**CNC gantry router, 1300 x 2500 mm class**

**Who needs it and why**
- Machine builders sell routing cells for wood, plastics and light alloy. They want a finished gantry router with a T-slot table, and add their own control cabinet, software and guarding.
- We plan 200 machines a year.

**Work**
- Travel: 1300 mm across, 2500 mm along, 200 mm up and down.
- Speed: 20 m/min across and along, 5 m/min vertically.
- Work up to 150 mm high passes under the gantry.
- Table load: 800 kg, spread over at least half the table.
- Clamping: M8 T-bolts in slots at 100 mm pitch, to suit existing fixtures.
- Spindle: water-cooled, 3 kW, 24,000 rpm. Cutters are changed by hand, up to 1 kg, shanks to 12 mm.
- Side force at the tool: 300 N. The tool should give no more than 0.2 mm.

**Size and mass**
- Table surface no more than 650 mm above the floor.
- Passes a container door 2.34 m wide, fully assembled.
- Floor length, with everything that moves: 3.7 m.
- Mass without cabinet: 1,000 kg.

**Connections**
- The cabinet has four axis outputs, each 70 V and 6 A peak, a 380 V three-phase spindle output, and 24 V with inputs for sensors. Total load: 4 kW.
- All cables plug in at one place. Cooling water comes through 8 mm tubes.
- Protective bonding to IEC 60204-1.

**Use**
- Indoor workshop, two shifts, with fine dust and chips.
- The tool must not sink onto the work when power fails.
- Users service it with ordinary tools and catalogue spares.

**Cost**
- Aim: €6,500 to make, without cabinet.

# The design

**What has to move, and how hard**

I estimate 210 kg for the whole moving gantry, 55 kg for the head on it and 17 kg for the vertical slide. With 300 N of cutting force and 1 m/s² of acceleration, before guide drag:
- along (Y): 300 + 210 = 510 N
- across (X): 300 + 55 = 355 N
- vertical (Z): 300 N + 18 kg × (9.81 + 1) = 495 N

**Decisions**

1. **The table stands still and the gantry travels.** A moving table 3 m long with 2.5 m of travel sweeps 5.5 m of floor, against 3.7 m allowed.

2. **The bed is welded from S235 tube.** A cast bed with a 20 mm deck weighs 1.36 × 3.0 × 0.02 × 7,200 = 587 kg before legs and ribs. Table and gantry need about 335 kg, so only 78 kg of the mass limit would be left for them. It also needs a 3 m pattern. Eight cross tubes, 100 x 100 x 5, carry the table. If four of them take the 800 kg, each sags about 0.07 mm (5 × 2,000 N × 1,160³ ÷ (384 × 210,000 × 2.87·10⁶)).

3. **The table is fourteen hollow aluminium planks with one T-slot each.** They are extruded 15 mm high. Between cross tubes 414 mm apart they sag about 0.1 mm under the same load (5 × 0.38 N/mm × 414⁴ ÷ (384 × 69,000 × 21,400)). PVC strips 8 mm thick protect them and can be skimmed. The surface lies at 545 + 15 + 8 = 568 mm.

4. **Racks drive X and Y.** A 32 mm ball screw 2.7 m long whips at about 830 rpm (9.55 × 15.4 × 5,170 × 0.032/4 ÷ 2.7²). At 20 mm lead that is 17 m/min, below the 20 required, and a thicker screw costs more and has more inertia. The Y racks hang teeth down under the rail ledges at the bed's sides, where chips do not settle in them.

5. **A motor drives each side of the gantry.** With one side driven, 300 N at the far end of X acts 1.37 m from the rack. That gives 412 N m, held only by guide blocks 210 mm apart. Two motors on Y, one on X and one on Z use the cabinet's four outputs. A home switch on each side squares the gantry.

6. **Open-loop steppers with a 5:1 belt reducer, the same on all three racks.** Servos with planetary gearheads would do the work too, but the cost aim favours steppers and one housing used three times.
   - The pinion has 23 teeth and a 15.25 mm pitch radius. Directly on a 6 N m motor at half its holding torque it gives 3,000 ÷ 15.25 = 197 N, less than the cut.
   - With 5:1 and 90 % efficiency it gives about 890 N on X and 1,770 N on Y.
   - Slots in the housing set the mesh, and slots under the motor set the belt.

7. **A 20 x 5 ball screw drives Z.** On a rack with the same reducer, the slide's 167 N would turn the motor with 167 × 0.01525 ÷ 5 = 0.51 N m before losses. Detent and drag hold only about 0.2 N m, and a brake on that motor would hold the slide only through the belt. Through the screw the load is 0.13 N m with a 1 kg cutter (177 N × 0.005 m ÷ 2π × 0.9). A 3.5 N m motor gives about 2,000 N at half torque. The spring-applied brake on its rear end holds 2 N m, about 15 times the load (2 ÷ 0.13); detent and drag alone would leave 0.07 N m to spare. The brake is 42 mm long and stands out through the head cover's top under a cap of its own, so the rest of the cover and the hose loop stay low. Two angular contact bearings at the top locate the screw, and its lower bearing floats.

8. **The beam is a 120 x 220 x 6 tube with its rails 180 mm apart.** At the bottom of the stroke the collet nut is 278 mm below the beam's middle, so 300 N makes 83 N m. That moment alone loads each rail with 463 N. A 120 mm square tube could space the rails only about 90 mm apart, which doubles this. Over the 1,510 mm span the beam bends by 300 × 1,510³ ÷ (48 × 210,000 × 9.8·10⁶) = 0.010 mm, and its twist adds about 0.005 mm at the tool.

9. **The uprights are grey iron castings.** Each combines the foot, beam flange, reducer pads and buffer lugs. A weldment would need all of these as separate plates. 200 of each hand a year carry the patterns.

10. **The chain and covers stay within the door's width.** The Y chain runs under the left drive cover. Outside it, its tray would add 85 mm and use up a third of the 239 mm left at the door. The chain is anchored near the middle of the bed. Anchored at the rear end, it would need over a metre more chain.

11. **All cables plug in at one closed box at the left, with the two water unions and the stud for the cabinet's earth wire in the open under it.** Motors, switches and spindle have keyed plugs. The Z motor's plug has two pins more, for its brake. Bed, gantry and carriage have their own earth studs. Cables pass the Y chain, left upright, hollow beam and X chain. A hose loop takes spindle cable and water to the slide.

**How the pieces are made**

- Bed and beam: sawn tube and flat bar, welded and stress-relieved. Rail seats carry 3 mm of stock. Each Y rail seat and its rack's seat are milled in one clamping, so the mesh stays even over 2.5 m.
- Uprights and reducer housings: sand cast, then milled and bored.
- Pinion shafts: C45, turned, hobbed, induction-hardened and ground.
- Carriage, slide, drive plate and motor shelf: milled 6061-T6.
- Spindle clamp: cast A356, bored, then slit.
- Covers and front panel: DC01 sheet 1.5 mm, laser-cut and bent. The brake's cap is spun from the same sheet and welded on.
- Bought: size 20 rails and blocks on every axis, module 1.25 racks, motors, belts, pulleys, ball screw, ER20 spindle, chains, switches and fittings.

**Order of assembly, and service**

1. Dowel and bolt the beam to the uprights.
2. Fit the Y rails, racks and blocks, then set the gantry on the blocks. Play at the foot screws takes up its span.
3. Fit the X rails, rack and carriage, then the Z rails, screw, motor, slide and spindle.
4. Bolt on the three reducers and set belts and mesh.
5. Lay the planks and strips, fit the front panel, and set the spindle square to the table.
6. Fit stops, switches, pulley boxes, chains, cables, water and oil lines, then the covers.
7. Home the axes and skim the strips as far back as the cutter reaches.

Side covers come off outward with the cables in place. A hatch in the head cover reaches the X belt. A key hole in each outer plank reaches the gantry's inner foot screws. One hand pump oils the X and Z blocks and the ball nut.

**Check against the brief**

- Travel: met, 1,324 x 2,616 x 215 mm between stops. Each home switch takes 10 mm of that.
- Speed: to be tested. The motors turn at about 1,000 rpm, where steppers give less than half their holding torque. X needs 1.2 N m there before drag (355 × 0.01525 ÷ 5 ÷ 0.9), which the motor's torque curve at 70 V must show.
- Work height: met, 169 mm under the carriage plate, for work up to 1,390 mm wide.
- Table load: met. The tubes carry 5 MPa (2,000 × 1,160 ÷ 8 ÷ 57,400) and the planks 3 MPa, where they yield at 235 and over 160 MPa. Tubes and planks together sag about 0.17 mm.
- T-slots: met, fourteen at 100 mm for M8.
- Spindle: met by the bought unit. ER20 takes shanks to 13 mm; a 6 mm collet is supplied, and other shanks need their own.
- 0.2 mm at 300 N: to be tested. Guides, carriage and clamp will give more than the beam, and their share must be worked out first.
- Table height: met, 568 mm.
- Door: met, 2,101 mm wide.
- Floor length: met, about 3.3 m from the hose at the front to the chain bend at the rear.
- Mass: met on estimate, about 900 of 1,000 kg: bed 560, table 125, gantry 210.
- Axis outputs, plug-in point and water: met, with 6 A at most per motor and push-in unions for 8 mm tube.
- 4 kW total: missed at full load. 3,000 W at the spindle's shaft, 70 V × 15 A for the axes and 48 W at 24 V make 4.1 kW before losses. Question to the buyer: can the cabinet supply more, or may the inverter cap the spindle?
- Bonding: to be tested, by measuring from the cabinet's earth stud to slide, motors and covers.
- Dust and two shifts: to be tested. Blocks have wipers and ball bearings have seals, but the X rack lies teeth up on the beam. It needs brushes beside the pinion, which aren't in the model yet. The life of belts, racks and ball screw is still to be calculated.
- Slide without power: met. The Z motor's spring-applied brake holds 2 N m against 0.13 N m, and closes as soon as its 24 V is gone. Without it the margin would be 0.2 against 0.13 N m, too thin above hands changing a cutter. A mains failure takes the 24 V away by itself; for every other stop, the buyer's cabinet must feed the brake 24 V that drops with the axis power.
- Ordinary tools: missed in part. Most jobs need only keys and spanners, but the reducers' bearings are press fits, and the ball screw's locknut takes a hook spanner. We would stock the reducer, and the ball screw with its nut, bearings and supports, as assembled exchange units that bolt on. The screw comes with the gauge that sets its nut housing level with the Z blocks.
- Catalogue spares: missed in part. Bearings, belts, rails and racks are catalogue parts, but the pinion shaft and the ball screw's ends are made to drawing. Question to the buyer: will exchange units from our own stock do for these two, and for the jobs that need special tools?
- Cost: not costed. Castings, weldments and bought parts must be priced before release. Steppers, the shared reducer, one rail size and the tube bed serve it.

Trade-offs and open points:
- Lost steps go unnoticed until the next homing. The buyer has yet to say whether that will do, or the motors need encoders.
- The Y blocks are greased by hand.
- The spindle's axis reaches 2,588 mm from the table's front, so nearly 0.4 m of the strips at the rear cannot be skimmed.
- In a full-speed crash the front buffers should give about 14 mm of the 17 mm available, which needs a test. If they give more, the end stops' outer edges must be cut back.
- A Y reducer lowered by 3 mm leaves only about 0.2 mm between belt and pulley box. At the very end of its slots the belt would touch, so the housing's slots must be shortened.

design.py (build123d, millimetres) builds the pieces and their assembly, and ends with product, the parts list, where each made piece names the folder of its shop programs. Its other words: bodies: what moves as one, the first standing still; joins: how the copies of a body hold; joints: a tree, each at 0 in the pose drawn; stops: copies that meet at the end of a range; couples: gears, screws, belts and cables; cables: drawn only; order: each copy with the way it comes from, and how far; show: about six seconds of the product at work; carries: the load of its use; yearly: how many are made in a year; spec: the ratings, loads, sizes and flows of such a product; drives: what moves each axis; tools: tool points with their payload; unit: two parts of one bought reducer or screw. Part 1 of 4:

FILE: design.py
"""Three-axis gantry router, 1300 x 2500 x 200 mm, with a T-slot table and a water-cooled 3 kW spindle."""

import math
from collections import defaultdict, namedtuple
from functools import cache

from build123d import *


# ---------------------------------------------------------------- Standard parts
PITCH = {4: 0.7, 5: 0.8, 6: 1.0, 8: 1.25, 10: 1.5, 16: 2.0}
CLEARANCE = {4: 4.5, 5: 5.5, 6: 6.6, 8: 9.0, 10: 11.0}
COUNTERBORE, COUNTERSINK = {5: 10, 6: 11, 8: 14}, {4: 9}
CAP_HEAD = {4: (7, 3), 5: (8.5, 4), 6: (10, 5), 8: (13, 6), 10: (16, 8)}  # ISO 4762: head, key
BUTTON_HEAD = {4: (7.6, 2.2, 2.5), 5: (9.5, 2.75, 3)}  # ISO 7380: head, height, key
WASHER = {6: (6.4, 12, 1.6), 8: (8.4, 16, 1.6)}  # ISO 7089
SERRATED_WASHER = (5.3, 10, 0.6)  # DIN 6798 A, pressed flat
CLINCH_NUT = (6.4, 0.9, 8.7, 2)  # M5: shank and body, each across and high
CABLE_GLAND = {12: (15, 16.7, 22, 6.6), 16: (19, 21.2, 25, 10.2)}  # flats, across, high, bore
SMALL_DOWEL = (6, 16)  # ISO 2338
DOWEL_SLOT, DOWEL_SLOT_PLAY = 1.5, 0.03  # the second pin of a pair sits in a slot that points at the first: between its centres, and across
B6004, B6002 = (20, 27, 42, 12), (15, 20.4, 32, 9)  # bore, inner ring, outside, width; 7002 has the sizes of 6002; all three sealed (2RS)

# Profile rail HGR20 and block HGH20CA
RAIL_W, RAIL_H, RAIL_PITCH, RAIL_HOLE, RAIL_COUNTERBORE, RAIL_SINK = 20, 17.5, 60, 6, 9.5, 8.5
BLOCK_W, BLOCK_L, BLOCK_BODY, GUIDE_H, BLOCK_UNDER = 44, 77.5, 50.5, 30, 4.6
BLOCK_ALONG, BLOCK_ACROSS, BLOCK_GRIP = 36, 32, 19.5  # hole pattern; metal under the heads of its M5x25

# Helical rack and pinion, module 1.25, 20 degrees
MODULE, PRESSURE, PINION_TEETH, PINION_W, BACKLASH = 1.25, 20, 23, 20, 0.1
RACK, RACK_PITCH, RACK_HOLE_UP, RACK_HOLE_PITCH, RACK_SINK = 22, 25 / 6, 9, 175, 7
HELIX = math.degrees(math.acos(math.pi * MODULE / RACK_PITCH))
PINION_R = PINION_TEETH * RACK_PITCH / (2 * math.pi)
MESH = RACK - MODULE + PINION_R  # from the rack's back to the pinion's axis

# Stepper motors, NEMA 34
MOTOR, MOTOR_HOLES, MOTOR_PILOT, MOTOR_FLANGE, MOTOR_SHAFT = 86, 69.6, 73, 10, 14
LONG_MOTOR, SHORT_MOTOR = (118, 32), (66, 20)  # body, shaft
MOTOR_KEY, MOTOR_KEY_Z = (5, 25, 3), 16.5  # DIN 6885: square, long, sunk; its middle, from the flange
MOTOR_SOCKET = (12, 16, 14)  # from the rear end, thread, height
MOTOR_PLUG = (8, 11, 28)  # an angled plug: on the thread, its outlet over the socket and from the axis
BRAKE = (72, 42)  # spring-applied, on the Z motor's rear end: across, long

# ---------------------------------------------------------------- Bed and table
BED_W, BED_H = 1360, 545
BED_L, CROSS_TUBES = 3000, 8
LEG, LEG_PLATE_T, TIE, TIE_Z = 100, 10, 80, 110
SIDE_H = 150
LEG_X, BED_GAP = (BED_W - LEG) / 2, BED_W - 2 * LEG
CROSS_YS = [(k - (CROSS_TUBES - 1) / 2) * (BED_L - LEG) / (CROSS_TUBES - 1) for k in range(CROSS_TUBES)]  # from the middle
SEAT_STOCK = 3  # milled off each seat after welding; what stays beside it is the shoulder that lines up its rail or rack
SHOULDER_H, SHOULDER_W = 2.5, 14  # a rail's shoulder is milled to this height, for this width, where the blocks pass over it
LEDGE_W, LEDGE_T, LEDGE_TOP = 45, 19, 470
RACK_SEAT_W, RACK_SEAT_H = 19, 15
Y_RAIL_L, Y_RACK_L = 2980, 2800
Y_RAIL_X = BED_W / 2 + RACK_SEAT_W + RACK / 2
Y_PINION_Z = LEDGE_TOP - LEDGE_T - MESH
STOP_Y, STOP_Z, STOP_T, STOP_BUFFER_OUT, STOP_HOLES_APART = 20, 412, 10, 55, 26
PANEL_W, PANEL_H, PANEL_RECESS, PANEL_LIP, PANEL_HOLES = 1154, 289, 15, 15, (1134, 112)
PANEL_Z = (TIE_Z + TIE / 2 + BED_H - LEG) / 2
PLANKS, SLOT_PITCH, PLANK_H, PLANK_GAP = 14, 100, 15, 0.2
SLOT_THROAT, SLOT_W, SLOT_H, SLOT_FLOOR = 10, 18, 8, 3  # for M8 T-bolts
PLANK_WALL, PLANK_WEB, PORT_X, PORT_D = 2.5, 8.5, 29.5, 3.4
PLANK_XS = [(k - (PLANKS - 1) / 2) * SLOT_PITCH for k in range(PLANKS)]
KEY_HOLE = 6.5  # lets a hexagon key down to the gantry's inner foot screws
WEAR_W, WEAR_T, WEAR_SETBACK, END_STRIP_T = 88, 8, 28, 3
SHEET, TRAY_T, BEND_R = 1.5, 2, 2
EDGE_BREAK = 0.3  # on the cut edges of the covers and the front panel, which are brushed while flat; it is left undrawn

# ---------------------------------------------------------------- Gantry
GANTRY_Y = 280  # the beam's middle and the Y pinions
UPRIGHT_X, UPRIGHT_Z = 755, LEDGE_TOP + GUIDE_H  # inner face, underside of the foot
# Sizes of the uprights and side covers run from that corner: x outward, y from the beam's middle.
COVER_FRONT, COVER_REAR, COVER_BOTTOM, COVER_SHOULDER, COVER_TOP = -188, 112, -80, 126, 236
COVER_EDGE, NECK_OUT, COVER_OUT = 2, 144, 294
COVER_CHAMFER, COVER_CHAMFER_OUT, NECK_R = 35, 50, 80
NECK_FRONT, NECK_REAR = [(-105, 174), (-76, COVER_TOP)], [(COVER_REAR, 153), (55, COVER_TOP)]
BOX_OUT, BOX_FRONT, BOX_FLOOR = 153, -78, -161
BOX_REAR, BOX_WALL_Y, BOX_WALL_T, BOX_GAP = 190, 76, 5, 1  # the gap is under the side cover
GUARD_W, GUARD_T, GUARD_TOP, GUARD_SCREW = 148, 4, -46, (50, -62)
GUARD_FOOT, GUARD_FOOT_SCREW = 42, (32, 55)
GRIP_W, GRIP_D, GRIP_H, GRIP_Z, GRIP_HOLES_APART, GRIP_UNDER_HEAD = 147, 32, 20, -93, 124, 20
DRAFT, WEB_T, RIM_T, RIM_DEPTH, ARCH_R, ROOT_R = 1.5, 12, 12, 60, 35, 4
FOOT_IN, FOOT_Y, FOOT_STOCK, FOOT_LAND = 67, (-176, 106), 3.5, 18
Y_BLOCK_YS = (-140, 70)
FLANGE_IN, FLANGE_OUT, FLANGE_Y, FLANGE_D, FLANGE_T = 60, 140, -10, 124, 17
FLANGE_STOCK, FLANGE_LAND = 5.5, 42
FLANGE_BOLT_XS, FLANGE_BOLT_SPAN, FLANGE_DOWEL_XS = (-35, 120), 92, (-35, 40)
LOOM_X, LOOM_HOLE, DOWEL = 95, 56, (8, 24)
LUG_YS, LUG, LUG_Z = (-142, 90), (27, 22, 50), -80  # the lugs that meet the buffers: in, long, high
SEAT_PAD = (28, 100, 3)  # the pads under a reducer: wide, high, stock
Y_SWITCH, SWITCH_L, SWITCH_GAP, SWITCH_HOLE, SWITCH_NUT = (-120, -40), 60, 2, 12.5, (17, 4)
SWITCH_PLUG, OVERRUN = (6, 30), 10  # on the thread, beyond the switch; a home switch trips this far before the stop
COVER_SCREW_X, COVER_SCREW_ZS, NECK_SCREW_Z = 16, (-22, 74), 152
BEAM_L, BEAM_H, BEAM_Z, BEAM_CAP_T, BEAM_FOOT_T = 1900, 220, 850, 5, 14
BEAM_D, BEAM_EXIT, GROMMET_HOLE, HAND_HOLE = 120, (-190, -50), 64, 90
FLANGE_TOP = BEAM_Z - BEAM_H / 2 - BEAM_FOOT_T - UPRIGHT_Z
X_RAIL_L, X_RAIL_SPAN, X_SEAT_W, X_SEAT_T, X_RACK_L = 1620, 180, 30, 9, 1400
X_RACK_BAR, X_RACK_FLOOR = (35, 20), 3  # the bar that the rack's step is milled in, and what stays under the rack
X_RACK_Y, X_RACK_Z = GANTRY_Y + 19, BEAM_Z + BEAM_H / 2 + X_RACK_FLOOR
X_PINION_Z = X_RACK_Z + MESH
BUFFER_D, BUFFER_L, BUFFER_STUD = 40, 35, (8, 10)
POST_X, POST_Y, POST_BUFFER_UP, POST_HOLES = 817, GANTRY_Y - 25, 47, (32, 26)

# ---------------------------------------------------------------- Belt reducer: z along the pinion, 0 on the mounting face
PINION_REACH, BELT_CENTRES, BELT_W, BELT_BACK, BELT_Z = 66, 98, 15, 1.7, 38
BELT_PITCH, LARGE_TEETH, SMALL_TEETH, PULLEY_W = 5, 90, 18, 20  # HTD 5M
LARGE_R, SMALL_R = (teeth * BELT_PITCH / (2 * math.pi) - 0.57 for teeth in (LARGE_TEETH, SMALL_TEETH))
HOUSING_W, HOUSING_YS, HOUSING_T, HOUSING_EAR_T, HOUSING_EAR_X, CAST_STOCK = 172, (54, 146), 14, 12, 65, 2.5
BOSS_D, BOSS_ZS, BOSS_LIP, BOSS_MOUTH, SPACER_L = 56, (-33, 22), 4, 36, 21
BEARING_SEAT, JOURNAL = B6004[2] - 0.01, B6004[0] + 0.01  # M7 and k5
BEARING_ZS = (BOSS_ZS[0] + BOSS_LIP, BOSS_ZS[0] + BOSS_LIP + B6004[3] + SPACER_L)
CLIP_Z, BORE_GROOVE, SHAFT_GROOVE = BEARING_ZS[1] + B6004[3], (44.5, 1.85), (19, 1.3)  # DIN 472 42, DIN 471 20
PILLAR_X, PILLAR, PILLAR_TOP, PILLAR_HOLES_APART = 53, (18, 54), 54, 34
MOUNT_X, MOUNT_YS, ADJUST = 74, (70, 130), 6
BRIDGE = (128, 96, 10)
COLLAR_D, PULLEY_BORE, PULLEY_SEAT, KEY = 25, 18, (24, 50), (6, 18, 3.5)  # key: square, long, sunk
BUSH_D, BUSH_L, BUSH_TAPER, BUSH_SCREW, LARGE_HUB_D = 57, 25.4, 4, (9.5, 16), 92  # taper bush 1610: large end, length, degrees a side, its two grub screws
SMALL_HUB_D, SET_SCREW_Z, SET_SCREW_L = 28, 51, 6  # the set screws lie under the bridge, where a straight key reaches them

# ---------------------------------------------------------------- Head: x from its middle
HEAD_X = -52
CARRIAGE_BACK = GANTRY_Y - BEAM_D / 2 - X_SEAT_T - GUIDE_H
CARRIAGE_W, CARRIAGE_T, CARRIAGE_ZS = 244, 25, (-113, 369)  # heights from the beam's middle
CHANNEL_W, CARRIAGE_CHANNEL, SLIDE_CHANNEL = 94, 10, 12  # room for the ball nut
Z_RAIL_X, Z_RAIL_L, Z_RAIL_Z, Z_BLOCK_SPAN = 89, 460, 120, 136
Z_SHOULDER = 2  # the carriage stands this proud between its rails, which lie against it
SLIDE_BACK, SLIDE_Z = CARRIAGE_BACK - CARRIAGE_T - GUIDE_H, 994
SLIDE_W, SLIDE_T, SLIDE_ZS = 250, 28, (-148, 102)  # heights from the middle of its blocks
SCREW_D, SCREW_LEAD, SCREW_OFF = 20, 5, 26  # the axis lies midway between the two channels' floors
SCREW_Y = SLIDE_BACK - SLIDE_CHANNEL + SCREW_OFF
SUPPORT, SUPPORT_HOLES, TOP_SUPPORT_Z = (90, 46, 42), (70, 24), 1158
SADDLE_W, SADDLE_H = 52, 20  # the top support is cut down between its lugs, for cap, locknut and coupling
CAP_NIP, SUPPORT_MOUTH, CAP_T, CAP_BORE, CAP_HOLES = 0.3, 26, 6, 27, (38, 30)  # the bearings stand proud by the nip, so that the cap clamps them
SUPPORT_LIP = SADDLE_H - 2 * B6002[3] + CAP_NIP
LOW_SUPPORT_Z, LOW_BEARING_UP, LOW_FLOAT = 843, 28, 2  # the low bearing stands clear of its seat's floor, so that only the top pair locates the screw
NUT_HOUSING, NUT_HOUSING_Z, NUT_HOUSING_HOLES = (70, 54, 42), 37, (54, 36)
NUT_FOOT, NUT_POCKET, POCKET_PLAY, POCKET_R = (10, 60), 5, 0.04, 10  # the housing's foot, thick and high, is let into the slide
NUT_D, NUT_L, NUT_FLANGE, NUT_PCD, NUT_NIPPLE = 36, 51, (58, 44, 10), 47, (-36, 9, -5)  # SFU2005
NUT_BORE = NUT_D + 0.5  # the nut is set in line with the screw's bearings, and then held by its flange
COUPLING, COUPLING_HUB, SPIDER_BORE = (30, 35), 11, 10.5  # both shafts end in their hubs, clear of the spider
LOCKNUT_D, LOCKNUT_H, SCREW_END = 24, 8.6, (12, COUPLING_HUB)
LOCKNUT_TAKE_UP = 2  # its thread runs on under the upper bearing, so that the nut clamps the rings
SHELF, SHELF_FRONT, SHELF_HOLE_XS, SHELF_DOWEL_X = (236, 98, 12), 48, (-105, -65, 65, 105), 85
DRIVE_BACK = X_RACK_Y + PINION_REACH
DRIVE_T, DRIVE_ZS, DRIVE_BORE = 15, (-76, 154), 68  # heights from the X pinion
CHEEK_X, CHEEK_Z, CHEEK_T, CHEEK_H, CHEEK_HOLE_PITCH = 112.5, 1045, 15, 110, 40
X_GUARD, X_GUARD_HOLES_APART = (152, 58, 110), 110  # inside: wide, deep, high
CHEEK_L = DRIVE_BACK - DRIVE_T - CARRIAGE_BACK
Z_SWITCH, X_SWITCH = (58, 1158), (-100, 940)
Z_FLAG_SCREW = 8  # its head covers the switch from the trip point to the stop
SPINDLE_D, SPINDLE_L, SPINDLE_Z, SPINDLE_OFF = 100, 220, 758, 64
SPINDLE_Y = SLIDE_BACK - SLIDE_T - SPINDLE_OFF
SPINDLE_NOSE, SPINDLE_SHAFT, COLLET_NUT = (78, 17), (25, 50), (34, 19, 56)  # ER20 nut: across, long, under the body
SPINDLE_PLUG, WATER_PORTS, WATER_PORT_H = (0, 14, 28), [(-18, -14), (18, -14)], 26
CLAMP_Z, CLAMP_H, CLAMP_D, CLAMP_FOOT, CLAMP_HOLES = -90, 80, 124, (180, 18), (152, 44)
EAR_X, EAR_FRONT, PINCH_X, PINCH_PITCH, SLIT = 68, 26, 59, 27, 2
MANIFOLD, MANIFOLD_Z, MANIFOLD_HOLES_APART, OIL_HOLE_X, JUNCTION_Z = (96, 14, 18), 67, 84, 61, 1032
LOW_OIL_HOLE = (28, 27, 10)  # under each outer port: out, up, across
X_MANIFOLD_Z = 1075  # behind the carriage
OIL_LINE_D, OIL_CLIP_AT, OIL_CLIP = 9, (33, -1), (14, 1.2, 13)  # the clip: wide, thick, from its screw to its loop
HOOD_FRONT, HOOD_BROW, HOOD_TOP, HOOD_CHAMFER = 66, 1186, 1299, 25
HOOD_REAR, HOOD_SLOPE, HOOD_WAIST, HOOD_BOTTOM = 565, 110, 1050, 975
HOOD_SCREWS = [(CARRIAGE_BACK - CARRIAGE_T / 2, z) for z in (1065, 1170)] + [(DRIVE_BACK - DRIVE_T / 2, z) for z in (1025, 1130)]
GLAND_AT, GLAND_THREAD, GLAND_H, HOSE_D = (-77, 230), 32, 40, 25
BRAKE_CAP, BRAKE_CAP_R = (80, 44), 4  # inside: across, high; its corner
PUMP_AT, PUMP_HOLES_APART = (30, 990), 56
HATCH, HATCH_T, HATCH_OPENING, HATCH_HOLES, HATCH_Z = (230, 130), 2, (190, 104), (212, 96), 1110

# ---------------------------------------------------------------- Energy chains 25 x 57 and their trays
CHAIN_W, CHAIN_H, CHAIN_ROOM, CHAIN_R, CHAIN_END_L = 77, 37, (57, 26), 75, 50
BEND_LINKS, Y_CHAIN_LINKS, X_CHAIN_LINKS, CHAIN_COMB = 5, 39, 25, (15, 5, 4)  # the comb: long, its gaps and their width
CHAIN_PITCH = 2 * CHAIN_R * math.sin(math.pi / 2 / BEND_LINKS)
TRAY_W, TRAY_H = CHAIN_W + 2 * BEND_R, 30
CARRIER_X, CARRIER_W, CARRIER_T, CARRIER_H = 100, 40, 6, 36
Y_TRAY_YS, Y_CHAIN_FIXED = (1340, 3120), 1600
Y_CHAIN_X, Y_TRAY_Z = -(UPRIGHT_X + LOOM_X), UPRIGHT_Z + BOX_FLOOR - 2 * CHAIN_R
X_TRAY_XS, X_CHAIN_FIXED, X_CHAIN_Y, X_TRAY_Z = (-90, 870), 0, 467, 774
Y_CHAIN_BEND = (Y_CHAIN_FIXED + GANTRY_Y + BOX_REAR + (Y_CHAIN_LINKS - BEND_LINKS) * CHAIN_PITCH) / 2
X_CHAIN_BEND = (X_CHAIN_FIXED + HEAD_X + CARRIER_X + CHAIN_END_L / 2 + (X_CHAIN_LINKS - BEND_LINKS) * CHAIN_PITCH) / 2

# ---------------------------------------------------------------- Socket box at the end of the Y tray: heights from the tray's floor
SOCKET_BOX_W, SOCKET_BOX_L, SOCKET_BOX_ZS, SOCKET_T = 176, 70, (42, 118), 6  # inside
SOCKET_PITCH, SENSOR_ROW, POWER_ROW, WATER_ROW, WATER_PITCH = 36, 64, 96, 16, 28
LID_LIP, LID_SCREW_DOWN, LID_SCREWS_APART = 22, 14, 40
LID_PLAY = 0.25  # a side, for the bends' scatter and the paint
SUPPLY_EARTH_X, BOND_XS, BOX_EARTH = 66, (-58, -78), (-8, 54)

Y_RANGE = (STOP_Y + STOP_T + BUFFER_L - (GANTRY_Y + LUG_YS[0] - LUG[1] / 2), BED_L - STOP_Y - STOP_T - BUFFER_L - (GANTRY_Y + LUG_YS[1] + LUG[1] / 2))
X_RANGE = tuple(side * (POST_X - BUFFER_L - CHEEK_X - CHEEK_T / 2) - HEAD_X for side in (-1, 1))
Z_RANGE = (LOW_SUPPORT_Z + SUPPORT[2] - (SLIDE_Z + NUT_HOUSING_Z - NUT_FLANGE[2] - 6), TOP_SUPPORT_Z - (SLIDE_Z + NUT_HOUSING_Z + NUT_HOUSING[2]))

# ---------------------------------------------------------------- Features that many pieces share
RIGHT, LEFT, BACK, FRONT, UP, DOWN = (1, 0, 0), (-1, 0, 0), (0, 1, 0), (0, -1, 0), (0, 0, 1), (0, 0, -1)
BOTH = (-1, 1)
ON_BASE, ON_TOP = (Align.CENTER, Align.CENTER, Align.MIN), (Align.CENTER, Align.CENTER, Align.MAX)
ACROSS = {"X": Plane.YZ, "Y": Plane.ZX, "Z": Plane.XY}

Stock = namedtuple("Stock", "axis kind w h length wall r", defaults=(0, 0))
Holes = namedtuple("Holes", "kind at way d depth through pitch sink", defaults=(True, 0, 0))


def row(count, pitch):
    return [(k - (count - 1) / 2) * pitch for k in range(count)]


def four(wide, high):
    return [(i * wide / 2, j * high / 2) for i in BOTH for j in BOTH]


def plain(at, way, d, depth):
    return Holes("plain", at, way, d, depth)


def reamed(at, way, d, depth, through=True):
    return Holes("reamed", at, way, d, depth, through)


def countersunk(at, way, size, depth):
    return Holes("countersunk", at, way, size, depth)


def bolted(at, way, size, depth, sink=0):
    """Clearance holes for a screw size, counterbored by sink."""
    return Holes("bolted", at, way, size, depth, sink=sink)


def tapped(at, way, size, depth, through=True, pitch=0):
    return Holes("tapped", at, way, size, depth, through, pitch or PITCH[size])


def steps_of(holes):
    """Diameter and depth of each step of a hole; a blind hole is drilled deeper than it is tapped or reamed."""
    if holes.kind == "reamed" and not holes.through:
        return [(holes.d, holes.depth), (holes.d - 0.2, holes.depth + 1)]
    if holes.kind in ("bolted", "countersunk"):
        return [(CLEARANCE[holes.d], holes.depth)] + ([(COUNTERBORE[holes.d], holes.sink)] if holes.sink else [])
    return [(holes.d, holes.depth)] + ([] if holes.through else [(holes.d - holes.pitch, holes.depth + 3 * holes.pitch)])


def mouths(holes):
    return [Plane(point, z_dir=-Vector(holes.way)).location for point in holes.at]


def drill(*patterns):
    for holes in patterns:
        with Locations(*mouths(holes)):
            for d, depth in steps_of(holes):
                Cylinder(d / 2, depth, align=ON_TOP, mode=Mode.SUBTRACT)
            if holes.kind == "countersunk":
                CounterSinkHole(CLEARANCE[holes.d] / 2, COUNTERSINK[holes.d] / 2, holes.depth, 90)


def hole_and_slot(pair, way, depth, through=True):
    """The seats of two dowels that stand in line along X: the reamed hole locates the piece, the slot only clocks it."""
    return reamed(pair[:1], way, SMALL_DOWEL[0], depth, through), Holes("slot", pair[1:], way, SMALL_DOWEL[0] + DOWEL_SLOT_PLAY, depth, through)


def dowel_slot(slot):
    with BuildSketch(Plane(slot.at[0], x_dir=RIGHT, z_dir=slot.way)) as sketch:
        SlotCenterToCenter(DOWEL_SLOT, slot.d)
    extrude(sketch.sketch, amount=slot.depth, dir=slot.way, mode=Mode.SUBTRACT)


def slab(x, y, z):
    """Takes away the box between these pairs of limits."""
    with Locations((min(x), min(y), min(z))):
        Box(*(abs(b - a) for a, b in (x, y, z)), align=Align.MIN, mode=Mode.SUBTRACT)


def section(stock):
    """The section of a tube, flat bar or angle, midway along its length."""
    with BuildSketch(ACROSS[stock.axis]) as sketch:
        if stock.kind == "box":
            RectangleRounded(stock.w, stock.h, stock.r)
            RectangleRounded(stock.w - 2 * stock.wall, stock.h - 2 * stock.wall, stock.r - stock.wall, mode=Mode.SUBTRACT)
        elif stock.kind == "angle":
            Rectangle(stock.w, stock.wall, align=Align.MIN)
            Rectangle(stock.wall, stock.h, align=Align.MIN)
        else:
            Rectangle(stock.w, stock.h)
    return sketch.sketch


def sawn(stock, *patterns):
    with BuildPart() as part:
        extrude(section(stock), amount=stock.length / 2, both=True)
        drill(*patterns)
    return part.part


def outline(corners, radii=None, plane=Plane.XY):
    """A polygon; radii maps the number of a corner to its radius."""
    with BuildSketch(plane) as sketch:
        Polygon(*corners, align=None)
        for k, radius in (radii or {}).items():
            fillet(sketch.vertices().sort_by_distance((*corners[k], 0))[0], radius)
    return sketch.sketch


def turned(*corners):
    """Half a section through the Z axis, as (radius, z)."""
    return outline(corners, plane=Plane.XZ)


def facet(*corners):
    return Face(Wire.make_polygon(corners))


def folded(facets, bends, thickness, inside):
    """Sheet metal on the outside of flat facets. A bend is (facet, facet, radius of that surface)."""
    facets = [f if f.normal_at().dot(f.center() - Vector(inside)) > 0 else -f for f in facets]
    normals, arcs = [f.normal_at() for f in facets], []
    for i, j, radius in bends:
        along, angle = normals[i].cross(normals[j]).normalized(), normals[i].get_angle(normals[j])
        corner = next(Vector(v) for v in facets[i].vertices() if abs((Vector(v) - facets[j].center()).dot(normals[j])) < 1e-6)
        spans = []
        for k in (j, i):
            away = normals[k].cross(along)
            away *= math.copysign(1, away.dot(facets[k].center() - corner))
            start = corner + away * radius * math.tan(math.radians(angle / 2))
            facets[k] = facets[k].split(Plane(start, z_dir=away), Keep.TOP)
            spans.append(sorted((Vector(v) - start).dot(along) for v in facets[k].vertices() if abs((Vector(v) - start).dot(away)) < 1e-6))
        ends = [start + along * max(s[0] for s in spans), start + along * min(s[-1] for s in spans)]
        hollow = math.copysign(1, normals[i].dot(facets[j].center() - corner))
        edge = facet(*ends, *[p + normals[i] * thickness for p in ends[::-1]])
        arcs.append((edge, Axis(start + normals[i] * radius * hollow, along), angle))
    with BuildPart() as part:
        for flat, normal in zip(facets, normals):
            extrude(flat, amount=thickness, dir=normal)
        for edge, axis, angle in arcs:
            revolve(edge, axis, angle)
    return part.part


# ---------------------------------------------------------------- Bed
CORNER_LEG = Stock("Z", "box", LEG, LEG, BED_H - 2 * LEG_PLATE_T, 6, 8)
MIDDLE_LEG = CORNER_LEG._replace(length=BED_H - SIDE_H - LEG_PLATE_T)
CROSS_TUBE = CORNER_LEG._replace(axis="X", length=BED_GAP, wall=5)
LOWER_TUBE = Stock("X", "box", TIE, TIE, BED_GAP, 4, 6)
SIDE_TIE = LOWER_TUBE._replace(axis="Y", length=(BED_L - 3 * LEG) / 2)
SIDE_BEAM = Stock("Y", "box", SIDE_H, LEG, BED_L - 2 * LEG, 8, 12)
LEDGE = Stock("Y", "rect", LEDGE_T + 2 * SEAT_STOCK, LEDGE_W, BED_L / 2)  # two lengths a side, butt-welded: a mill program reaches 2440 at most
RACK_SEAT = Stock("X", "rect", RACK_SEAT_W, RACK_SEAT_H, Y_RACK_L // 2)  # two beside each Y rack
PANEL_STRIP = Stock("Z", "rect", 30, 5, PANEL_H - 24)
END_STOP = Stock("Z", "angle", 75, 50, 52, STOP_T)
HOME_FLAG = Stock("X", "rect", 6, 16, 40)
WEAR_STRIP = Stock("Y", "rect", WEAR_T, WEAR_W, BED_L - 2 * WEAR_SETBACK)


def rail_holes(length):
    return row(math.ceil(length / RAIL_PITCH), RAIL_PITCH)


def rack_holes(length):
    return row(length // RACK_HOLE_PITCH, RACK_HOLE_PITCH)


CORNER_LEG_HOLES = tapped([(LEG / 2, 0, STOP_Z - BED_H / 2 + z) for z in row(2, STOP_HOLES_APART)], LEFT, 6, CORNER_LEG.wall)
FOOT_PLATE_HOLE = tapped([(0, 0, LEG_PLATE_T)], DOWN, 16, LEG_PLATE_T)  # for a levelling screw
LEG_CAP_HOLE = tapped([(PLANK_XS[-1] - LEG_X, 0, LEG_PLATE_T)], DOWN, 4, LEG_PLATE_T)
CROSS_TUBE_HOLES = tapped([(x, 0, LEG / 2) for x in PLANK_XS[1:-1]], DOWN, 4, CROSS_TUBE.wall)
SIDE_BEAM_HOLES = tapped([(PLANK_XS[-1] - LEG_X, y, SIDE_H / 2) for y in CROSS_YS[1:-1]], DOWN, 4, SIDE_BEAM.wall)
TIE_VENT, CROSS_TUBE_VENT = (plain([(0, 0, -tube.h / 2)], UP, 6, tube.wall) for tube in (LOWER_TUBE, CROSS_TUBE))  # for welding
SIDE_BEAM_VENT = plain([(0, 0, -SIDE_H / 2)], UP, 6, SIDE_BEAM.wall)  # into the middle leg, which breathes through its foot
LEDGE_RAIL_X = Y_RAIL_X - (BED_W + LEDGE_W) / 2
LEDGE_SHOULDERS = {1: LEDGE_RAIL_X - RAIL_W / 2, -1: LEDGE_RAIL_X - RACK / 2}  # of the rail on top, of the rack underneath
LEDGE_HOLES = tapped([(LEDGE_RAIL_X, y, LEDGE_T / 2) for y in rail_holes(LEDGE.length)], DOWN, 5, LEDGE_T)
RACK_SEAT_HOLES = tapped([(x, -RACK_SEAT_W / 2, RACK_HOLE_UP - SEAT_STOCK - RACK_SEAT_H / 2) for x in rack_holes(RACK_SEAT.length)], BACK, 6, 12, through=False)
PANEL_STRIP_HOLES = tapped([((PANEL_HOLES[0] - BED_GAP + PANEL_STRIP.w) / 2, -PANEL_STRIP.h / 2, z) for z in row(3, PANEL_HOLES[1])], BACK, 5, PANEL_STRIP.h)
PANEL_SCREWS = bolted([(x, -SHEET, z) for x in row(2, PANEL_HOLES[0]) for z in row(3, PANEL_HOLES[1])], BACK, 5, SHEET)
END_STOP_SCREWS = bolted([(END_STOP.wall, LEG / 2 - STOP_Y, z) for z in row(2, STOP_HOLES_APART)], LEFT, 6, END_STOP.wall)
END_STOP_THREAD = tapped([(STOP_BUFFER_OUT, END_STOP.wall, 0)], FRONT, 8, END_STOP.wall)
PLANK_SCREWS = countersunk([(0, y, SLOT_FLOOR) for y in CROSS_YS], DOWN, 4, SLOT_FLOOR)  # flush, so that T-bolts slide over them
PLANK_KEY_HOLE = plain([(Y_RAIL_X - BLOCK_ACROSS / 2 - PLANK_XS[-1], 0, PLANK_H)], DOWN, KEY_HOLE, PLANK_H)  # open in the two outer planks; each screw is jogged under it
END_STRIP_SCREWS = bolted([(side * (x + PORT_X), -END_STRIP_T, PLANK_H / 2) for side in BOTH for x in PLANK_XS[PLANKS // 2::2]], BACK, 4, END_STRIP_T)


def make_corner_leg():
    return sawn(CORNER_LEG, CORNER_LEG_HOLES)


def make_middle_leg():
    return sawn(MIDDLE_LEG)


def leg_plate(hole):
    with BuildPart() as part:
        with BuildSketch():
            RectangleRounded(LEG, LEG, CORNER_LEG.r)
        extrude(amount=LEG_PLATE_T)
        drill(hole)
    return part.part


def make_foot_plate():
    return leg_plate(FOOT_PLATE_HOLE)


def make_leg_cap():
    return leg_plate(LEG_CAP_HOLE)


def make_cross_tube():
    return sawn(CROSS_TUBE, CROSS_TUBE_VENT, CROSS_TUBE_HOLES)


def make_lower_tube():
    return sawn(LOWER_TUBE, TIE_VENT)


def make_side_tie():
    return sawn(SIDE_TIE, TIE_VENT)


def make_side_beam():
    return sawn(SIDE_BEAM, SIDE_BEAM_VENT, SIDE_BEAM_HOLES)


def make_rail_ledge():
    """The rail's seat and the seat of the rack's back are cut in one set-up, so that the mesh is even over the whole travel."""
    with BuildPart() as part:
        add(sawn(LEDGE))
        for side, shoulder in LEDGE_SHOULDERS.items():
            slab((shoulder, LEDGE_W), row(2, LEDGE.length), (side * LEDGE_T / 2, side * LEDGE_T))
        slab((LEDGE_SHOULDERS[1] - SHOULDER_W, LEDGE_W), row(2, LEDGE.length), (LEDGE_T / 2 + SHOULDER_H, LEDGE_T))
        drill(LEDGE_HOLES)
    return part.part


def make_rack_seat():
    return sawn(RACK_SEAT, RACK_SEAT_HOLES)


def make_panel_strip():
    return sawn(PANEL_STRIP, PANEL_STRIP_HOLES)


def make_home_flag():
    return sawn(HOME_FLAG)


def make_end_stop():
    return sawn(END_STOP, END_STOP_SCREWS, END_STOP_THREAD)


def channel(length, width, height, thickness):
    """A bent channel along X, open upward, with the top of its floor at z = 0; width and height are inside."""
    with BuildPart() as part:
        for grow, mode in ((thickness, Mode.ADD), (0, Mode.SUBTRACT)):
            half = width / 2 + grow
            corners = [(-half, -grow), (half, -grow), (half, height), (-half, height)]
            extrude(outline(corners, {0: BEND_R + grow, 1: BEND_R + grow}, Plane.YZ), amount=length / 2, both=True, mode=mode)
    return part.part


def make_front_panel():
    with BuildPart() as part:
        add(channel(PANEL_W, PANEL_H - 2 * SHEET, PANEL_LIP, SHEET), rotation=(-90, 0, 0))
        drill(PANEL_SCREWS)
    return part.part


def t_slot():
    with BuildSketch() as sketch:
        with Locations((0, SLOT_FLOOR)):
            Rectangle(SLOT_W, SLOT_H, align=(Align.CENTER, Align.MIN))
            Rectangle(SLOT_THROAT, PLANK_H, align=(Align.CENTER, Align.MIN))
    return sketch.sketch


def plank_section():
    half = (SLOT_PITCH - PLANK_GAP) / 2
    chambers = [(SLOT_W / 2 + PLANK_WALL, PORT_X - PLANK_WEB / 2), (PORT_X + PLANK_WEB / 2, half - PLANK_WALL)]
    with BuildSketch() as sketch:
        Rectangle(2 * half, PLANK_H, align=(Align.CENTER, Align.MIN))
        add(t_slot(), mode=Mode.SUBTRACT)
        for start, end in chambers:
            with Locations(*[(side * (start + end) / 2, PLANK_H / 2) for side in BOTH]):
                RectangleRounded(end - start, PLANK_H - 2 * PLANK_WALL, 1.5, mode=Mode.SUBTRACT)
        with Locations(*[(side * PORT_X, PLANK_H / 2) for side in BOTH]):
            Circle(PORT_D / 2, mode=Mode.SUBTRACT)
    return sketch.sketch


def make_table_plank():
    with BuildPart() as part:
        extrude(Plane.XZ * plank_section(), amount=BED_L / 2, both=True)
        drill(PLANK_SCREWS, PLANK_KEY_HOLE)
    return part.part


def make_wear_strip():
    return sawn(WEAR_STRIP)


def make_end_strip():
    """Closes the planks' chambers and leaves their slots open."""
    with BuildPart() as part:
        with BuildSketch(Plane.XZ):
            Rectangle(PLANKS * SLOT_PITCH, PLANK_H, align=(Align.CENTER, Align.MIN))
            with Locations(*[(x, 0) for x in PLANK_XS]):
                add(t_slot(), mode=Mode.SUBTRACT)
        extrude(amount=END_STRIP_T)
        drill(END_STRIP_SCREWS)
    return part.part


# ---------------------------------------------------------------- Uprights and side covers (the right ones; the left are their mirror images)
MOUNT_FACE = Y_RAIL_X + PINION_REACH - UPRIGHT_X
PINION_UP = Y_PINION_Z - UPRIGHT_Z
FRONT_LINE = [(COVER_FRONT + COVER_CHAMFER, COVER_BOTTOM), (COVER_FRONT, COVER_BOTTOM + COVER_CHAMFER), (COVER_FRONT, COVER_SHOULDER - COVER_CHAMFER), *NECK_FRONT]
REAR_LINE = [(COVER_REAR, COVER_BOTTOM), *NECK_REAR]
NECK_SCREW_Y = COVER_FRONT + NECK_SCREW_Z - (COVER_SHOULDER - COVER_CHAMFER)
COVER_SCREW_SPOTS = [  # on the cover's inner surface, with the way in
    ([(COVER_SCREW_X, COVER_FRONT, z) for z in COVER_SCREW_ZS], Vector(BACK)),
    ([(COVER_SCREW_X, NECK_SCREW_Y, NECK_SCREW_Z)], Vector(0, 1, -1).normalized()),
    ([(COVER_SCREW_X, COVER_REAR, z) for z in COVER_SCREW_ZS], Vector(FRONT)),
]
COVER_SCREWS = [bolted([Vector(p) - way * SHEET for p in at], way, 4, SHEET) for at, way in COVER_SCREW_SPOTS]
RIM_THREADS = [tapped(at, way, 4, RIM_T + 1) for at, way in COVER_SCREW_SPOTS]
FOOT_SCREWS = bolted([(Y_RAIL_X - UPRIGHT_X + x, block + y, BLOCK_GRIP) for block in Y_BLOCK_YS for x, y in four(BLOCK_ACROSS, BLOCK_ALONG)], DOWN, 5, BLOCK_GRIP)
FLANGE_BOLT_SPOTS = [(x, FLANGE_Y + y) for x in FLANGE_BOLT_XS for y in row(2, FLANGE_BOLT_SPAN)]
FLANGE_CAST_T = FLANGE_T + FLANGE_STOCK
FLANGE_BOLTS = bolted([(x, y, FLANGE_TOP) for x, y in FLANGE_BOLT_SPOTS], DOWN, 10, FLANGE_T)
FLANGE_DOWELS = reamed([(x, FLANGE_Y, FLANGE_TOP) for x in FLANGE_DOWEL_XS], DOWN, DOWEL[0], DOWEL[1] / 2 + 0.5, through=False)
FLANGE_LOOM = plain([(LOOM_X, FLANGE_Y, FLANGE_TOP)], DOWN, LOOM_HOLE, FLANGE_CAST_T)
REDUCER_THREADS = tapped([(MOUNT_FACE, side * MOUNT_X, PINION_UP + y) for side in BOTH for y in MOUNT_YS], LEFT, 8, MOUNT_FACE)
Y_SWITCH_HOLE = plain([(WEB_T, *Y_SWITCH)], LEFT, SWITCH_HOLE, WEB_T)
GUARD_THREADS = tapped([(WEB_T, side * GUARD_SCREW[0], GUARD_SCREW[1]) for side in BOTH], LEFT, 5, WEB_T)
GUARD_SCREWS = bolted([(WEB_T + GUARD_T, y, z) for _, y, z in GUARD_THREADS.at], LEFT, 5, GUARD_T)
GUARD_FOOT_THREADS = tapped([(GUARD_FOOT_SCREW[0], side * GUARD_FOOT_SCREW[1], BOX_FLOOR) for side in BOTH], UP, 5, GUARD_T)
EARTH_THREAD = tapped([(WEB_T, 40, 130)], LEFT, 5, WEB_T)


def handed(part, side):
    return part if side > 0 else mirror(part, Plane.YZ, mode=Mode.PRIVATE)


def gantry_outline(inset=0):
    """The side view that the upright and the inside of its cover share."""
    corners = FRONT_LINE + REAR_LINE[::-1]
    with BuildSketch() as sketch:
        add(outline(corners, {1: 20, 2: 20, 3: NECK_R, 6: NECK_R}))
        if inset:
            offset(amount=-inset, kind=Kind.INTERSECTION)
    return sketch.sketch


def drafted(y, z, wide, high, depth, start=0, r=3):
    """A cast pad along X, inward if depth is negative."""
    with BuildPart() as part:
        with BuildSketch(Plane.YZ.offset(start)):
            with Locations((y, z)):
                RectangleRounded(wide, high, r + abs(depth) * math.tan(math.radians(DRAFT)))
        extrude(amount=abs(depth), dir=(math.copysign(1, depth), 0, 0), taper=DRAFT)
    return part.part


@cache
def upright_casting():
    """As cast: parted at the inner face, drawn along X. Foot and flange reach in alike, so that it lies flat on the mill."""
    flange_z, flange_t = FLANGE_TOP - FLANGE_T / 2, FLANGE_T + 2 * FLANGE_STOCK
    with BuildPart() as part:
        with BuildSketch(Plane.YZ):
            add(gantry_outline())
            with Locations((0, flange_z)):
                Rectangle(400, 100, align=(Align.CENTER, Align.MIN), mode=Mode.SUBTRACT)
            with Locations((0, PINION_UP)):
                Circle(ARCH_R, mode=Mode.SUBTRACT)
        extrude(amount=RIM_DEPTH, taper=DRAFT)
        with BuildSketch(Plane.YZ.offset(RIM_DEPTH)):
            add(gantry_outline(RIM_T - 1))
            with Locations(((FRONT_LINE[0][0] + COVER_REAR) / 2, COVER_BOTTOM)):
                Rectangle(COVER_REAR - FRONT_LINE[0][0] - 2 * (RIM_T - 1), 40)
            with Locations((0, flange_z - flange_t / 2)):
                Rectangle(400, 100, align=(Align.CENTER, Align.MIN), mode=Mode.SUBTRACT)
        pocket = extrude(amount=RIM_DEPTH - WEB_T, dir=LEFT, taper=DRAFT, mode=Mode.PRIVATE)
        add(pocket.solid().fillet(ROOT_R, pocket.faces().sort_by(Axis.X)[0].edges()), mode=Mode.SUBTRACT)
        for depth in (-FOOT_IN, FLANGE_OUT):
            add(drafted(FLANGE_Y, flange_z, FLANGE_D, flange_t, depth))
        add(drafted(sum(FOOT_Y) / 2, BLOCK_GRIP / 2, FOOT_Y[1] - FOOT_Y[0], BLOCK_GRIP + 2 * FOOT_STOCK, -FOOT_IN))
        for y in LUG_YS:
            add(drafted(y, LUG_Z, LUG[1], LUG[2], -LUG[0]))
        for side in BOTH:
            add(drafted(side * MOUNT_X, PINION_UP + sum(MOUNT_YS) / 2, *SEAT_PAD[:2], MOUNT_FACE + SEAT_PAD[2] - WEB_T, WEB_T))
        fillet([edge for face in part.faces().filter_by(Plane.YZ) for wire in face.inner_wires() for edge in wire.edges()], ROOT_R)
    return part.part


@cache
def make_right_upright():
    wide, under = (-250, 250), FLANGE_TOP - FLANGE_T
    with BuildPart() as part:
        add(upright_casting())
        slab((-FLANGE_IN, FLANGE_OUT), wide, (FLANGE_TOP, FLANGE_TOP + 10))
        slab((-FOOT_IN, -FLANGE_IN), wide, (under - 10, FLANGE_TOP + 10))
        for x in ((-FLANGE_IN, FLANGE_LAND - FLANGE_IN), (FLANGE_OUT - FLANGE_LAND, FLANGE_OUT)):
            slab(x, wide, (under - 10, under))
        for z in ((-10, 0), (BLOCK_GRIP, BLOCK_GRIP + 10)):
            slab((-FOOT_IN, -FOOT_LAND), wide, z)
        slab((MOUNT_FACE, MOUNT_FACE + SEAT_PAD[2]), row(2, 2 * MOUNT_X + SEAT_PAD[0]), [PINION_UP + sum(MOUNT_YS) / 2 + z for z in row(2, SEAT_PAD[1])])
        drill(FOOT_SCREWS, FLANGE_BOLTS, FLANGE_DOWELS, FLANGE_LOOM, REDUCER_THREADS, Y_SWITCH_HOLE, GUARD_THREADS, EARTH_THREAD, *RIM_THREADS)
    return part.part


def make_left_upright():
    return handed(make_right_upright(), -1)


COVER_MIDDLE = (60, 0, 40)
COVER_FLAT = COVER_OUT - COVER_CHAMFER_OUT
COVER_LOW, COVER_HIGH, COVER_SLOPE_Y = COVER_BOTTOM + COVER_CHAMFER, COVER_SHOULDER - COVER_CHAMFER, COVER_FRONT + COVER_CHAMFER


def neck_facet(low, high):
    return facet((COVER_EDGE, *low), (NECK_OUT, *low), (NECK_OUT, *high), (COVER_EDGE, *high))


@cache
def make_right_cover_front():
    bottom, low, high, knee, _ = FRONT_LINE
    shoulder = (COVER_SLOPE_Y, COVER_SHOULDER)
    facets = [
        facet((COVER_EDGE, *bottom), (COVER_FLAT, *bottom), (COVER_OUT, *low), (COVER_EDGE, *low)),
        facet((COVER_EDGE, *low), (COVER_OUT, *low), (COVER_OUT, *high), (COVER_EDGE, *high)),
        facet((COVER_EDGE, *high), (COVER_OUT, *high), (COVER_FLAT, *shoulder), (NECK_OUT, *shoulder), (NECK_OUT, *knee), (COVER_EDGE, *knee)),
        neck_facet(*NECK_FRONT),
    ]
    with BuildPart() as part:
        add(folded(facets, [(0, 1, BEND_R), (1, 2, BEND_R), (2, 3, NECK_R)], SHEET, COVER_MIDDLE))
        drill(*COVER_SCREWS[:2])
    return part.part


@cache
def make_right_cover_rear():
    knee = NECK_REAR[0][1]
    wall = [(COVER_EDGE, COVER_BOTTOM), (COVER_FLAT, COVER_BOTTOM), (COVER_OUT, COVER_LOW), (COVER_OUT, COVER_HIGH),
            (COVER_FLAT, COVER_SHOULDER), (NECK_OUT, COVER_SHOULDER), (NECK_OUT, knee), (COVER_EDGE, knee)]
    with BuildPart() as part:
        add(folded([facet(*[(x, COVER_REAR, z) for x, z in wall]), neck_facet(*NECK_REAR)], [(0, 1, NECK_R)], SHEET, COVER_MIDDLE))
        drill(COVER_SCREWS[2])
    return part.part


def cover_shell(*cutout):
    """The neck's side, the top, end and bottom of the motor box, in one strip. cutout: the floor's edge from the rear to the pulley box."""
    neck = outline([(COVER_SLOPE_Y, COVER_SHOULDER), *NECK_FRONT, *NECK_REAR[::-1], (COVER_REAR, COVER_SHOULDER)], {1: NECK_R, 4: NECK_R}, Plane.YZ.offset(NECK_OUT))
    line = [(NECK_OUT, COVER_SLOPE_Y, COVER_SHOULDER), (COVER_FLAT, COVER_SLOPE_Y, COVER_SHOULDER), (COVER_OUT, COVER_FRONT, COVER_HIGH),
            (COVER_OUT, COVER_FRONT, COVER_LOW), (COVER_FLAT, COVER_SLOPE_Y, COVER_BOTTOM)]
    sides = [facet(a, b, (b[0], COVER_REAR, b[2]), (a[0], COVER_REAR, a[2])) for a, b in zip(line, line[1:])]
    floor = [(COVER_FLAT, COVER_SLOPE_Y), (COVER_FLAT, COVER_REAR), *cutout, (BOX_OUT, BOX_FRONT), (COVER_EDGE, BOX_FRONT), (COVER_EDGE, COVER_SLOPE_Y)]
    bends = [(0, 1, BEND_R + SHEET)] + [(k, k + 1, BEND_R) for k in range(1, 5)]
    with BuildPart() as part:
        add(folded([neck.face(), *sides, facet(*[(x, y, COVER_BOTTOM) for x, y in floor])], bends, SHEET, COVER_MIDDLE))
    return part.part


def make_right_cover_shell():
    return cover_shell((COVER_EDGE, COVER_REAR), (COVER_EDGE, BOX_WALL_Y), (BOX_OUT, BOX_WALL_Y))


def chain_end_holes(x, y, z, along):
    """The two screws of a chain's end link, through the sheet under it."""
    across = Vector(along).cross(Vector(UP)) * (CHAIN_W + CHAIN_ROOM[0]) / 4
    return bolted([Vector(x, y, z - TRAY_T) + across * side for side in BOTH], UP, 5, TRAY_T)


BOX_TOP = COVER_BOTTOM - SHEET - BOX_GAP
BOX_SCREWS = chain_end_holes(LOOM_X, BOX_REAR - CHAIN_END_L / 2, BOX_FLOOR, BACK)
BOX_FIXING_SCREWS = bolted([(x, y, z - TRAY_T) for x, y, z in GUARD_FOOT_THREADS.at], UP, 5, TRAY_T)


@cache
def make_right_pulley_box():
    """Guards the large pulley; on the left it also carries the Y chain's moving end. It stays on the upright when the cover comes off."""
    top, relief = BOX_TOP, BEND_R + 1
    facets = [
        facet(*[(x, y, BOX_FLOOR) for x, y in [(COVER_EDGE, BOX_FRONT), (BOX_OUT - relief, BOX_FRONT), (BOX_OUT - relief, BOX_FRONT + relief),
                                               (BOX_OUT, BOX_FRONT + relief), (BOX_OUT, BOX_REAR), (COVER_EDGE, BOX_REAR)]]),
        facet(*[(x, BOX_FRONT, z) for x, z in [(COVER_EDGE, BOX_FLOOR), (BOX_OUT - relief, BOX_FLOOR), (BOX_OUT - relief, BOX_FLOOR + relief),
                                               (BOX_OUT - 0.3, BOX_FLOOR + relief), (BOX_OUT - 0.3, top), (COVER_EDGE, top)]]),
        facet(*[(BOX_OUT, y, z) for y, z in [(BOX_FRONT + relief, BOX_FLOOR), (BOX_REAR, BOX_FLOOR), (BOX_REAR, BOX_FLOOR + CHAIN_H), (COVER_REAR, top),
                                             (BOX_FRONT, top), (BOX_FRONT, BOX_FLOOR + relief), (BOX_FRONT + relief, BOX_FLOOR + relief)]]),
    ]
    with BuildPart() as part:
        add(folded(facets, [(0, 1, BEND_R), (0, 2, BEND_R)], TRAY_T, COVER_MIDDLE))
        drill(BOX_SCREWS, BOX_FIXING_SCREWS)
    return part.part


GRIP_X, GRIP_XS = (COVER_EDGE + BOX_OUT) / 2, row(2, GRIP_HOLES_APART)
GRIP_THREADS = tapped([(GRIP_X + x, BOX_WALL_T, GRIP_Z) for x in GRIP_XS], FRONT, 5, BOX_WALL_T)

GRIP_SCREWS = bolted([(x, GRIP_D, 0) for x in GRIP_XS], FRONT, 5, GRIP_D, GRIP_D - GRIP_UNDER_HEAD)


def make_box_wall():
    """Closes a pulley box behind the belt, and carries the cord grip."""
    corners = [(COVER_EDGE, BOX_FLOOR), (BOX_OUT - 3, BOX_FLOOR), (BOX_OUT, BOX_FLOOR + 3), (BOX_OUT, BOX_TOP), (COVER_EDGE, BOX_TOP)]
    with BuildPart() as part:
        extrude(outline(corners, plane=Plane.XZ), amount=BOX_WALL_T, dir=BACK)
        drill(GRIP_THREADS)
    return part.part


def make_guard_plate():
    """Closes a pulley box toward the bed, and carries it on its foot."""
    face, foot = WEB_T + GUARD_T, BOX_FLOOR + GUARD_T
    corners = [(WEB_T, GUARD_TOP), (WEB_T, BOX_FLOOR), (GUARD_FOOT, BOX_FLOOR), (GUARD_FOOT, foot), (face, foot), (face, GUARD_TOP)]
    with BuildPart() as part:
        extrude(outline(corners, {1: 2 * GUARD_T, 4: GUARD_T}, Plane.XZ), amount=GUARD_W / 2, both=True)
        drill(plain([(face, 0, PINION_UP)], LEFT, 2 * ARCH_R, GUARD_T), GUARD_SCREWS, GUARD_FOOT_THREADS)
    return part.part


def make_left_cover_front():
    return handed(make_right_cover_front(), -1)


def make_left_cover_rear():
    return handed(make_right_cover_rear(), -1)


def make_left_cover_shell():
    """Its floor is open behind the pulley box, so that it comes off past the cables."""
    return handed(cover_shell((BOX_OUT, COVER_REAR)), -1)


def make_left_pulley_box():
    return handed(make_right_pulley_box(), -1)


# ---------------------------------------------------------------- Beam
BEAM = Stock("X", "box", BEAM_D, BEAM_H, BEAM_L, 6, 10)
X_RAIL_SEAT = Stock("X", "rect", X_SEAT_T + SEAT_STOCK, X_SEAT_W, X_RAIL_L)
X_RACK_SEAT = Stock("X", "rect", *X_RACK_BAR, X_RACK_L)
X_SEAT_FACE = X_RAIL_SEAT.w / 2 - X_SEAT_T
X_RACK_STEP = (RACK - X_RACK_SEAT.w / 2, X_RACK_FLOOR - X_RACK_SEAT.h / 2)  # its wall and its floor
BUFFER_POST = Stock("Z", "angle", 50, 65, 50, STOP_T)
X_SEAT_HOLES = tapped([(x, X_SEAT_FACE, 0) for x in rail_holes(X_RAIL_L)], BACK, 5, X_SEAT_T)
X_RACK_SEAT_HOLES = tapped([(x, X_RACK_SEAT.w / 2, X_RACK_STEP[1] + RACK_HOLE_UP) for x in rack_holes(X_RACK_L)], FRONT, 6, X_RACK_SEAT.w - RACK)
POST_SCREWS = bolted([(POST_HOLES[0], BUFFER_POST.wall, z) for z in row(2, POST_HOLES[1])], FRONT, 6, BUFFER_POST.wall)
POST_THREAD = tapped([(0, POST_BUFFER_UP, 0)], RIGHT, 8, BUFFER_POST.wall)
BEAM_LOOM_HOLES = [
    plain([(side * (UPRIGHT_X + LOOM_X), FLANGE_Y, -BEAM_H / 2) for side in BOTH], UP, GROMMET_HOLE, BEAM.wall),
    plain([(BEAM_EXIT[0], BEAM_D / 2, BEAM_EXIT[1])], FRONT, GROMMET_HOLE, BEAM.wall),
]
BEAM_HOLES = [
    plain([(x, -BEAM_D / 2, z) for x in rail_holes(X_RAIL_L) for z in row(2, X_RAIL_SPAN)], BACK, 5 - PITCH[5], BEAM.wall),  # the rail seats' tap drill runs through
    tapped([(side * (POST_X + POST_HOLES[0]), POST_Y - GANTRY_Y + y, BEAM_H / 2) for side in BOTH for y in row(2, POST_HOLES[1])], DOWN, 6, BEAM.wall),
]
BEAM_FOOT_HOLES = [
    tapped([(x, y - FLANGE_Y, 0) for x, y in FLANGE_BOLT_SPOTS], UP, 10, BEAM_FOOT_T),
    reamed([(x, 0, 0) for x in FLANGE_DOWEL_XS], UP, FLANGE_DOWELS.d, BEAM_FOOT_T),
]
BEAM_FOOT_LOOM = plain([(LOOM_X, 0, 0)], UP, GROMMET_HOLE + 10, BEAM_FOOT_T)  # clears the grommet's lip


def make_beam():
    return sawn(BEAM, *BEAM_LOOM_HOLES, *BEAM_HOLES)


def make_beam_cap():
    """A hand reaches the cables' way down to the upright through its opening."""
    with BuildPart() as part:
        with BuildSketch():
            RectangleRounded(BEAM_D, BEAM_H, BEAM.r)
            Circle(HAND_HOLE / 2, mode=Mode.SUBTRACT)
        extrude(amount=BEAM_CAP_T)
    return part.part


def make_beam_foot():
    with BuildPart() as part:
        with BuildSketch():
            with Locations(((FLANGE_OUT - FLANGE_IN) / 2, 0)):
                RectangleRounded(FLANGE_OUT + FLANGE_IN, FLANGE_D, 5)
        extrude(amount=BEAM_FOOT_T)
        drill(BEAM_FOOT_LOOM, *BEAM_FOOT_HOLES)
    return part.part


def make_x_rail_seat():
    with BuildPart() as part:
        add(sawn(X_RAIL_SEAT))
        slab(row(2, X_RAIL_L), (-X_RAIL_SEAT.w, X_SEAT_FACE), (-RAIL_W / 2, X_SEAT_W))
        slab(row(2, X_RAIL_L), (-X_RAIL_SEAT.w, X_SEAT_FACE - SHOULDER_H), row(2, X_SEAT_W))
        drill(X_SEAT_HOLES)
    return part.part


def make_x_rack_seat():
    """The floor of its step sets the mesh, and is milled parallel to the rails' shoulders."""
    with BuildPart() as part:
        add(sawn(X_RACK_SEAT))
        slab(row(2, X_RACK_L), (-X_RACK_SEAT.w, X_RACK_STEP[0]), (X_RACK_STEP[1], X_RACK_SEAT.h))
        drill(X_RACK_SEAT_HOLES)
    return part.part


def make_buffer_post():
    return sawn(BUFFER_POST, POST_SCREWS, POST_THREAD)


# ---------------------------------------------------------------- Chain trays, carrier and socket box
Y_TRAY_ARM = Stock("X", "box", 30, 20, -Y_CHAIN_X + TRAY_W / 2 - BED_W / 2, 2, 3)
X_TRAY_ARM = Y_TRAY_ARM._replace(length=X_CHAIN_Y + TRAY_W / 2 - GANTRY_Y - BEAM_D / 2)
Y_TRAY_SCREWS = chain_end_holes(Y_CHAIN_FIXED - CHAIN_END_L / 2 - sum(Y_TRAY_YS) / 2, 0, 0, RIGHT)
X_TRAY_SCREWS = chain_end_holes(X_CHAIN_FIXED - CHAIN_END_L / 2 - sum(X_TRAY_XS) / 2, 0, 0, RIGHT)
CARRIER_Z = X_TRAY_Z + 2 * CHAIN_R + CHAIN_H
CARRIER_SCREWS = bolted([(x, CARRIER_T, CARRIER_H - 12) for x in row(2, 20)], FRONT, 5, CARRIER_T)
CARRIER_END_SCREWS = bolted([(0, X_CHAIN_Y - DRIVE_BACK + y, CARRIER_T) for y in row(2, (CHAIN_W + CHAIN_ROOM[0]) / 2)], DOWN, 5, CARRIER_T)
SPINDLE_SOCKET_X, *SOCKET_XS = row(5, SOCKET_PITCH)
SENSOR_SOCKETS = tapped([(x, -SOCKET_T, SENSOR_ROW) for x in SOCKET_XS], BACK, 12, SOCKET_T, pitch=1)
MOTOR_SOCKETS = tapped([(x, -SOCKET_T, POWER_ROW) for x in SOCKET_XS[:-1]], BACK, 16, SOCKET_T, pitch=1.5)
Z_MOTOR_SOCKET = tapped([(SOCKET_XS[-1], -SOCKET_T, POWER_ROW)], BACK, 16, SOCKET_T, pitch=1.5)  # with two pins more, for the brake
SPINDLE_SOCKET = tapped([(SPINDLE_SOCKET_X, -SOCKET_T, POWER_ROW)], BACK, 20, SOCKET_T, pitch=1.5)
SENSOR_GLANDS = tapped([(x, 0, SENSOR_ROW) for x in SOCKET_XS], FRONT, 12, SOCKET_T, pitch=1.5)
POWER_GLANDS = tapped([(x, 0, POWER_ROW) for x in (*SOCKET_XS, SPINDLE_SOCKET_X)], FRONT, 16, SOCKET_T, pitch=1.5)
WATER_UNIONS = tapped([(x, -SOCKET_T, WATER_ROW) for x in row(2, WATER_PITCH)], BACK, 12, SOCKET_T, pitch=1)  # outside the box and under it
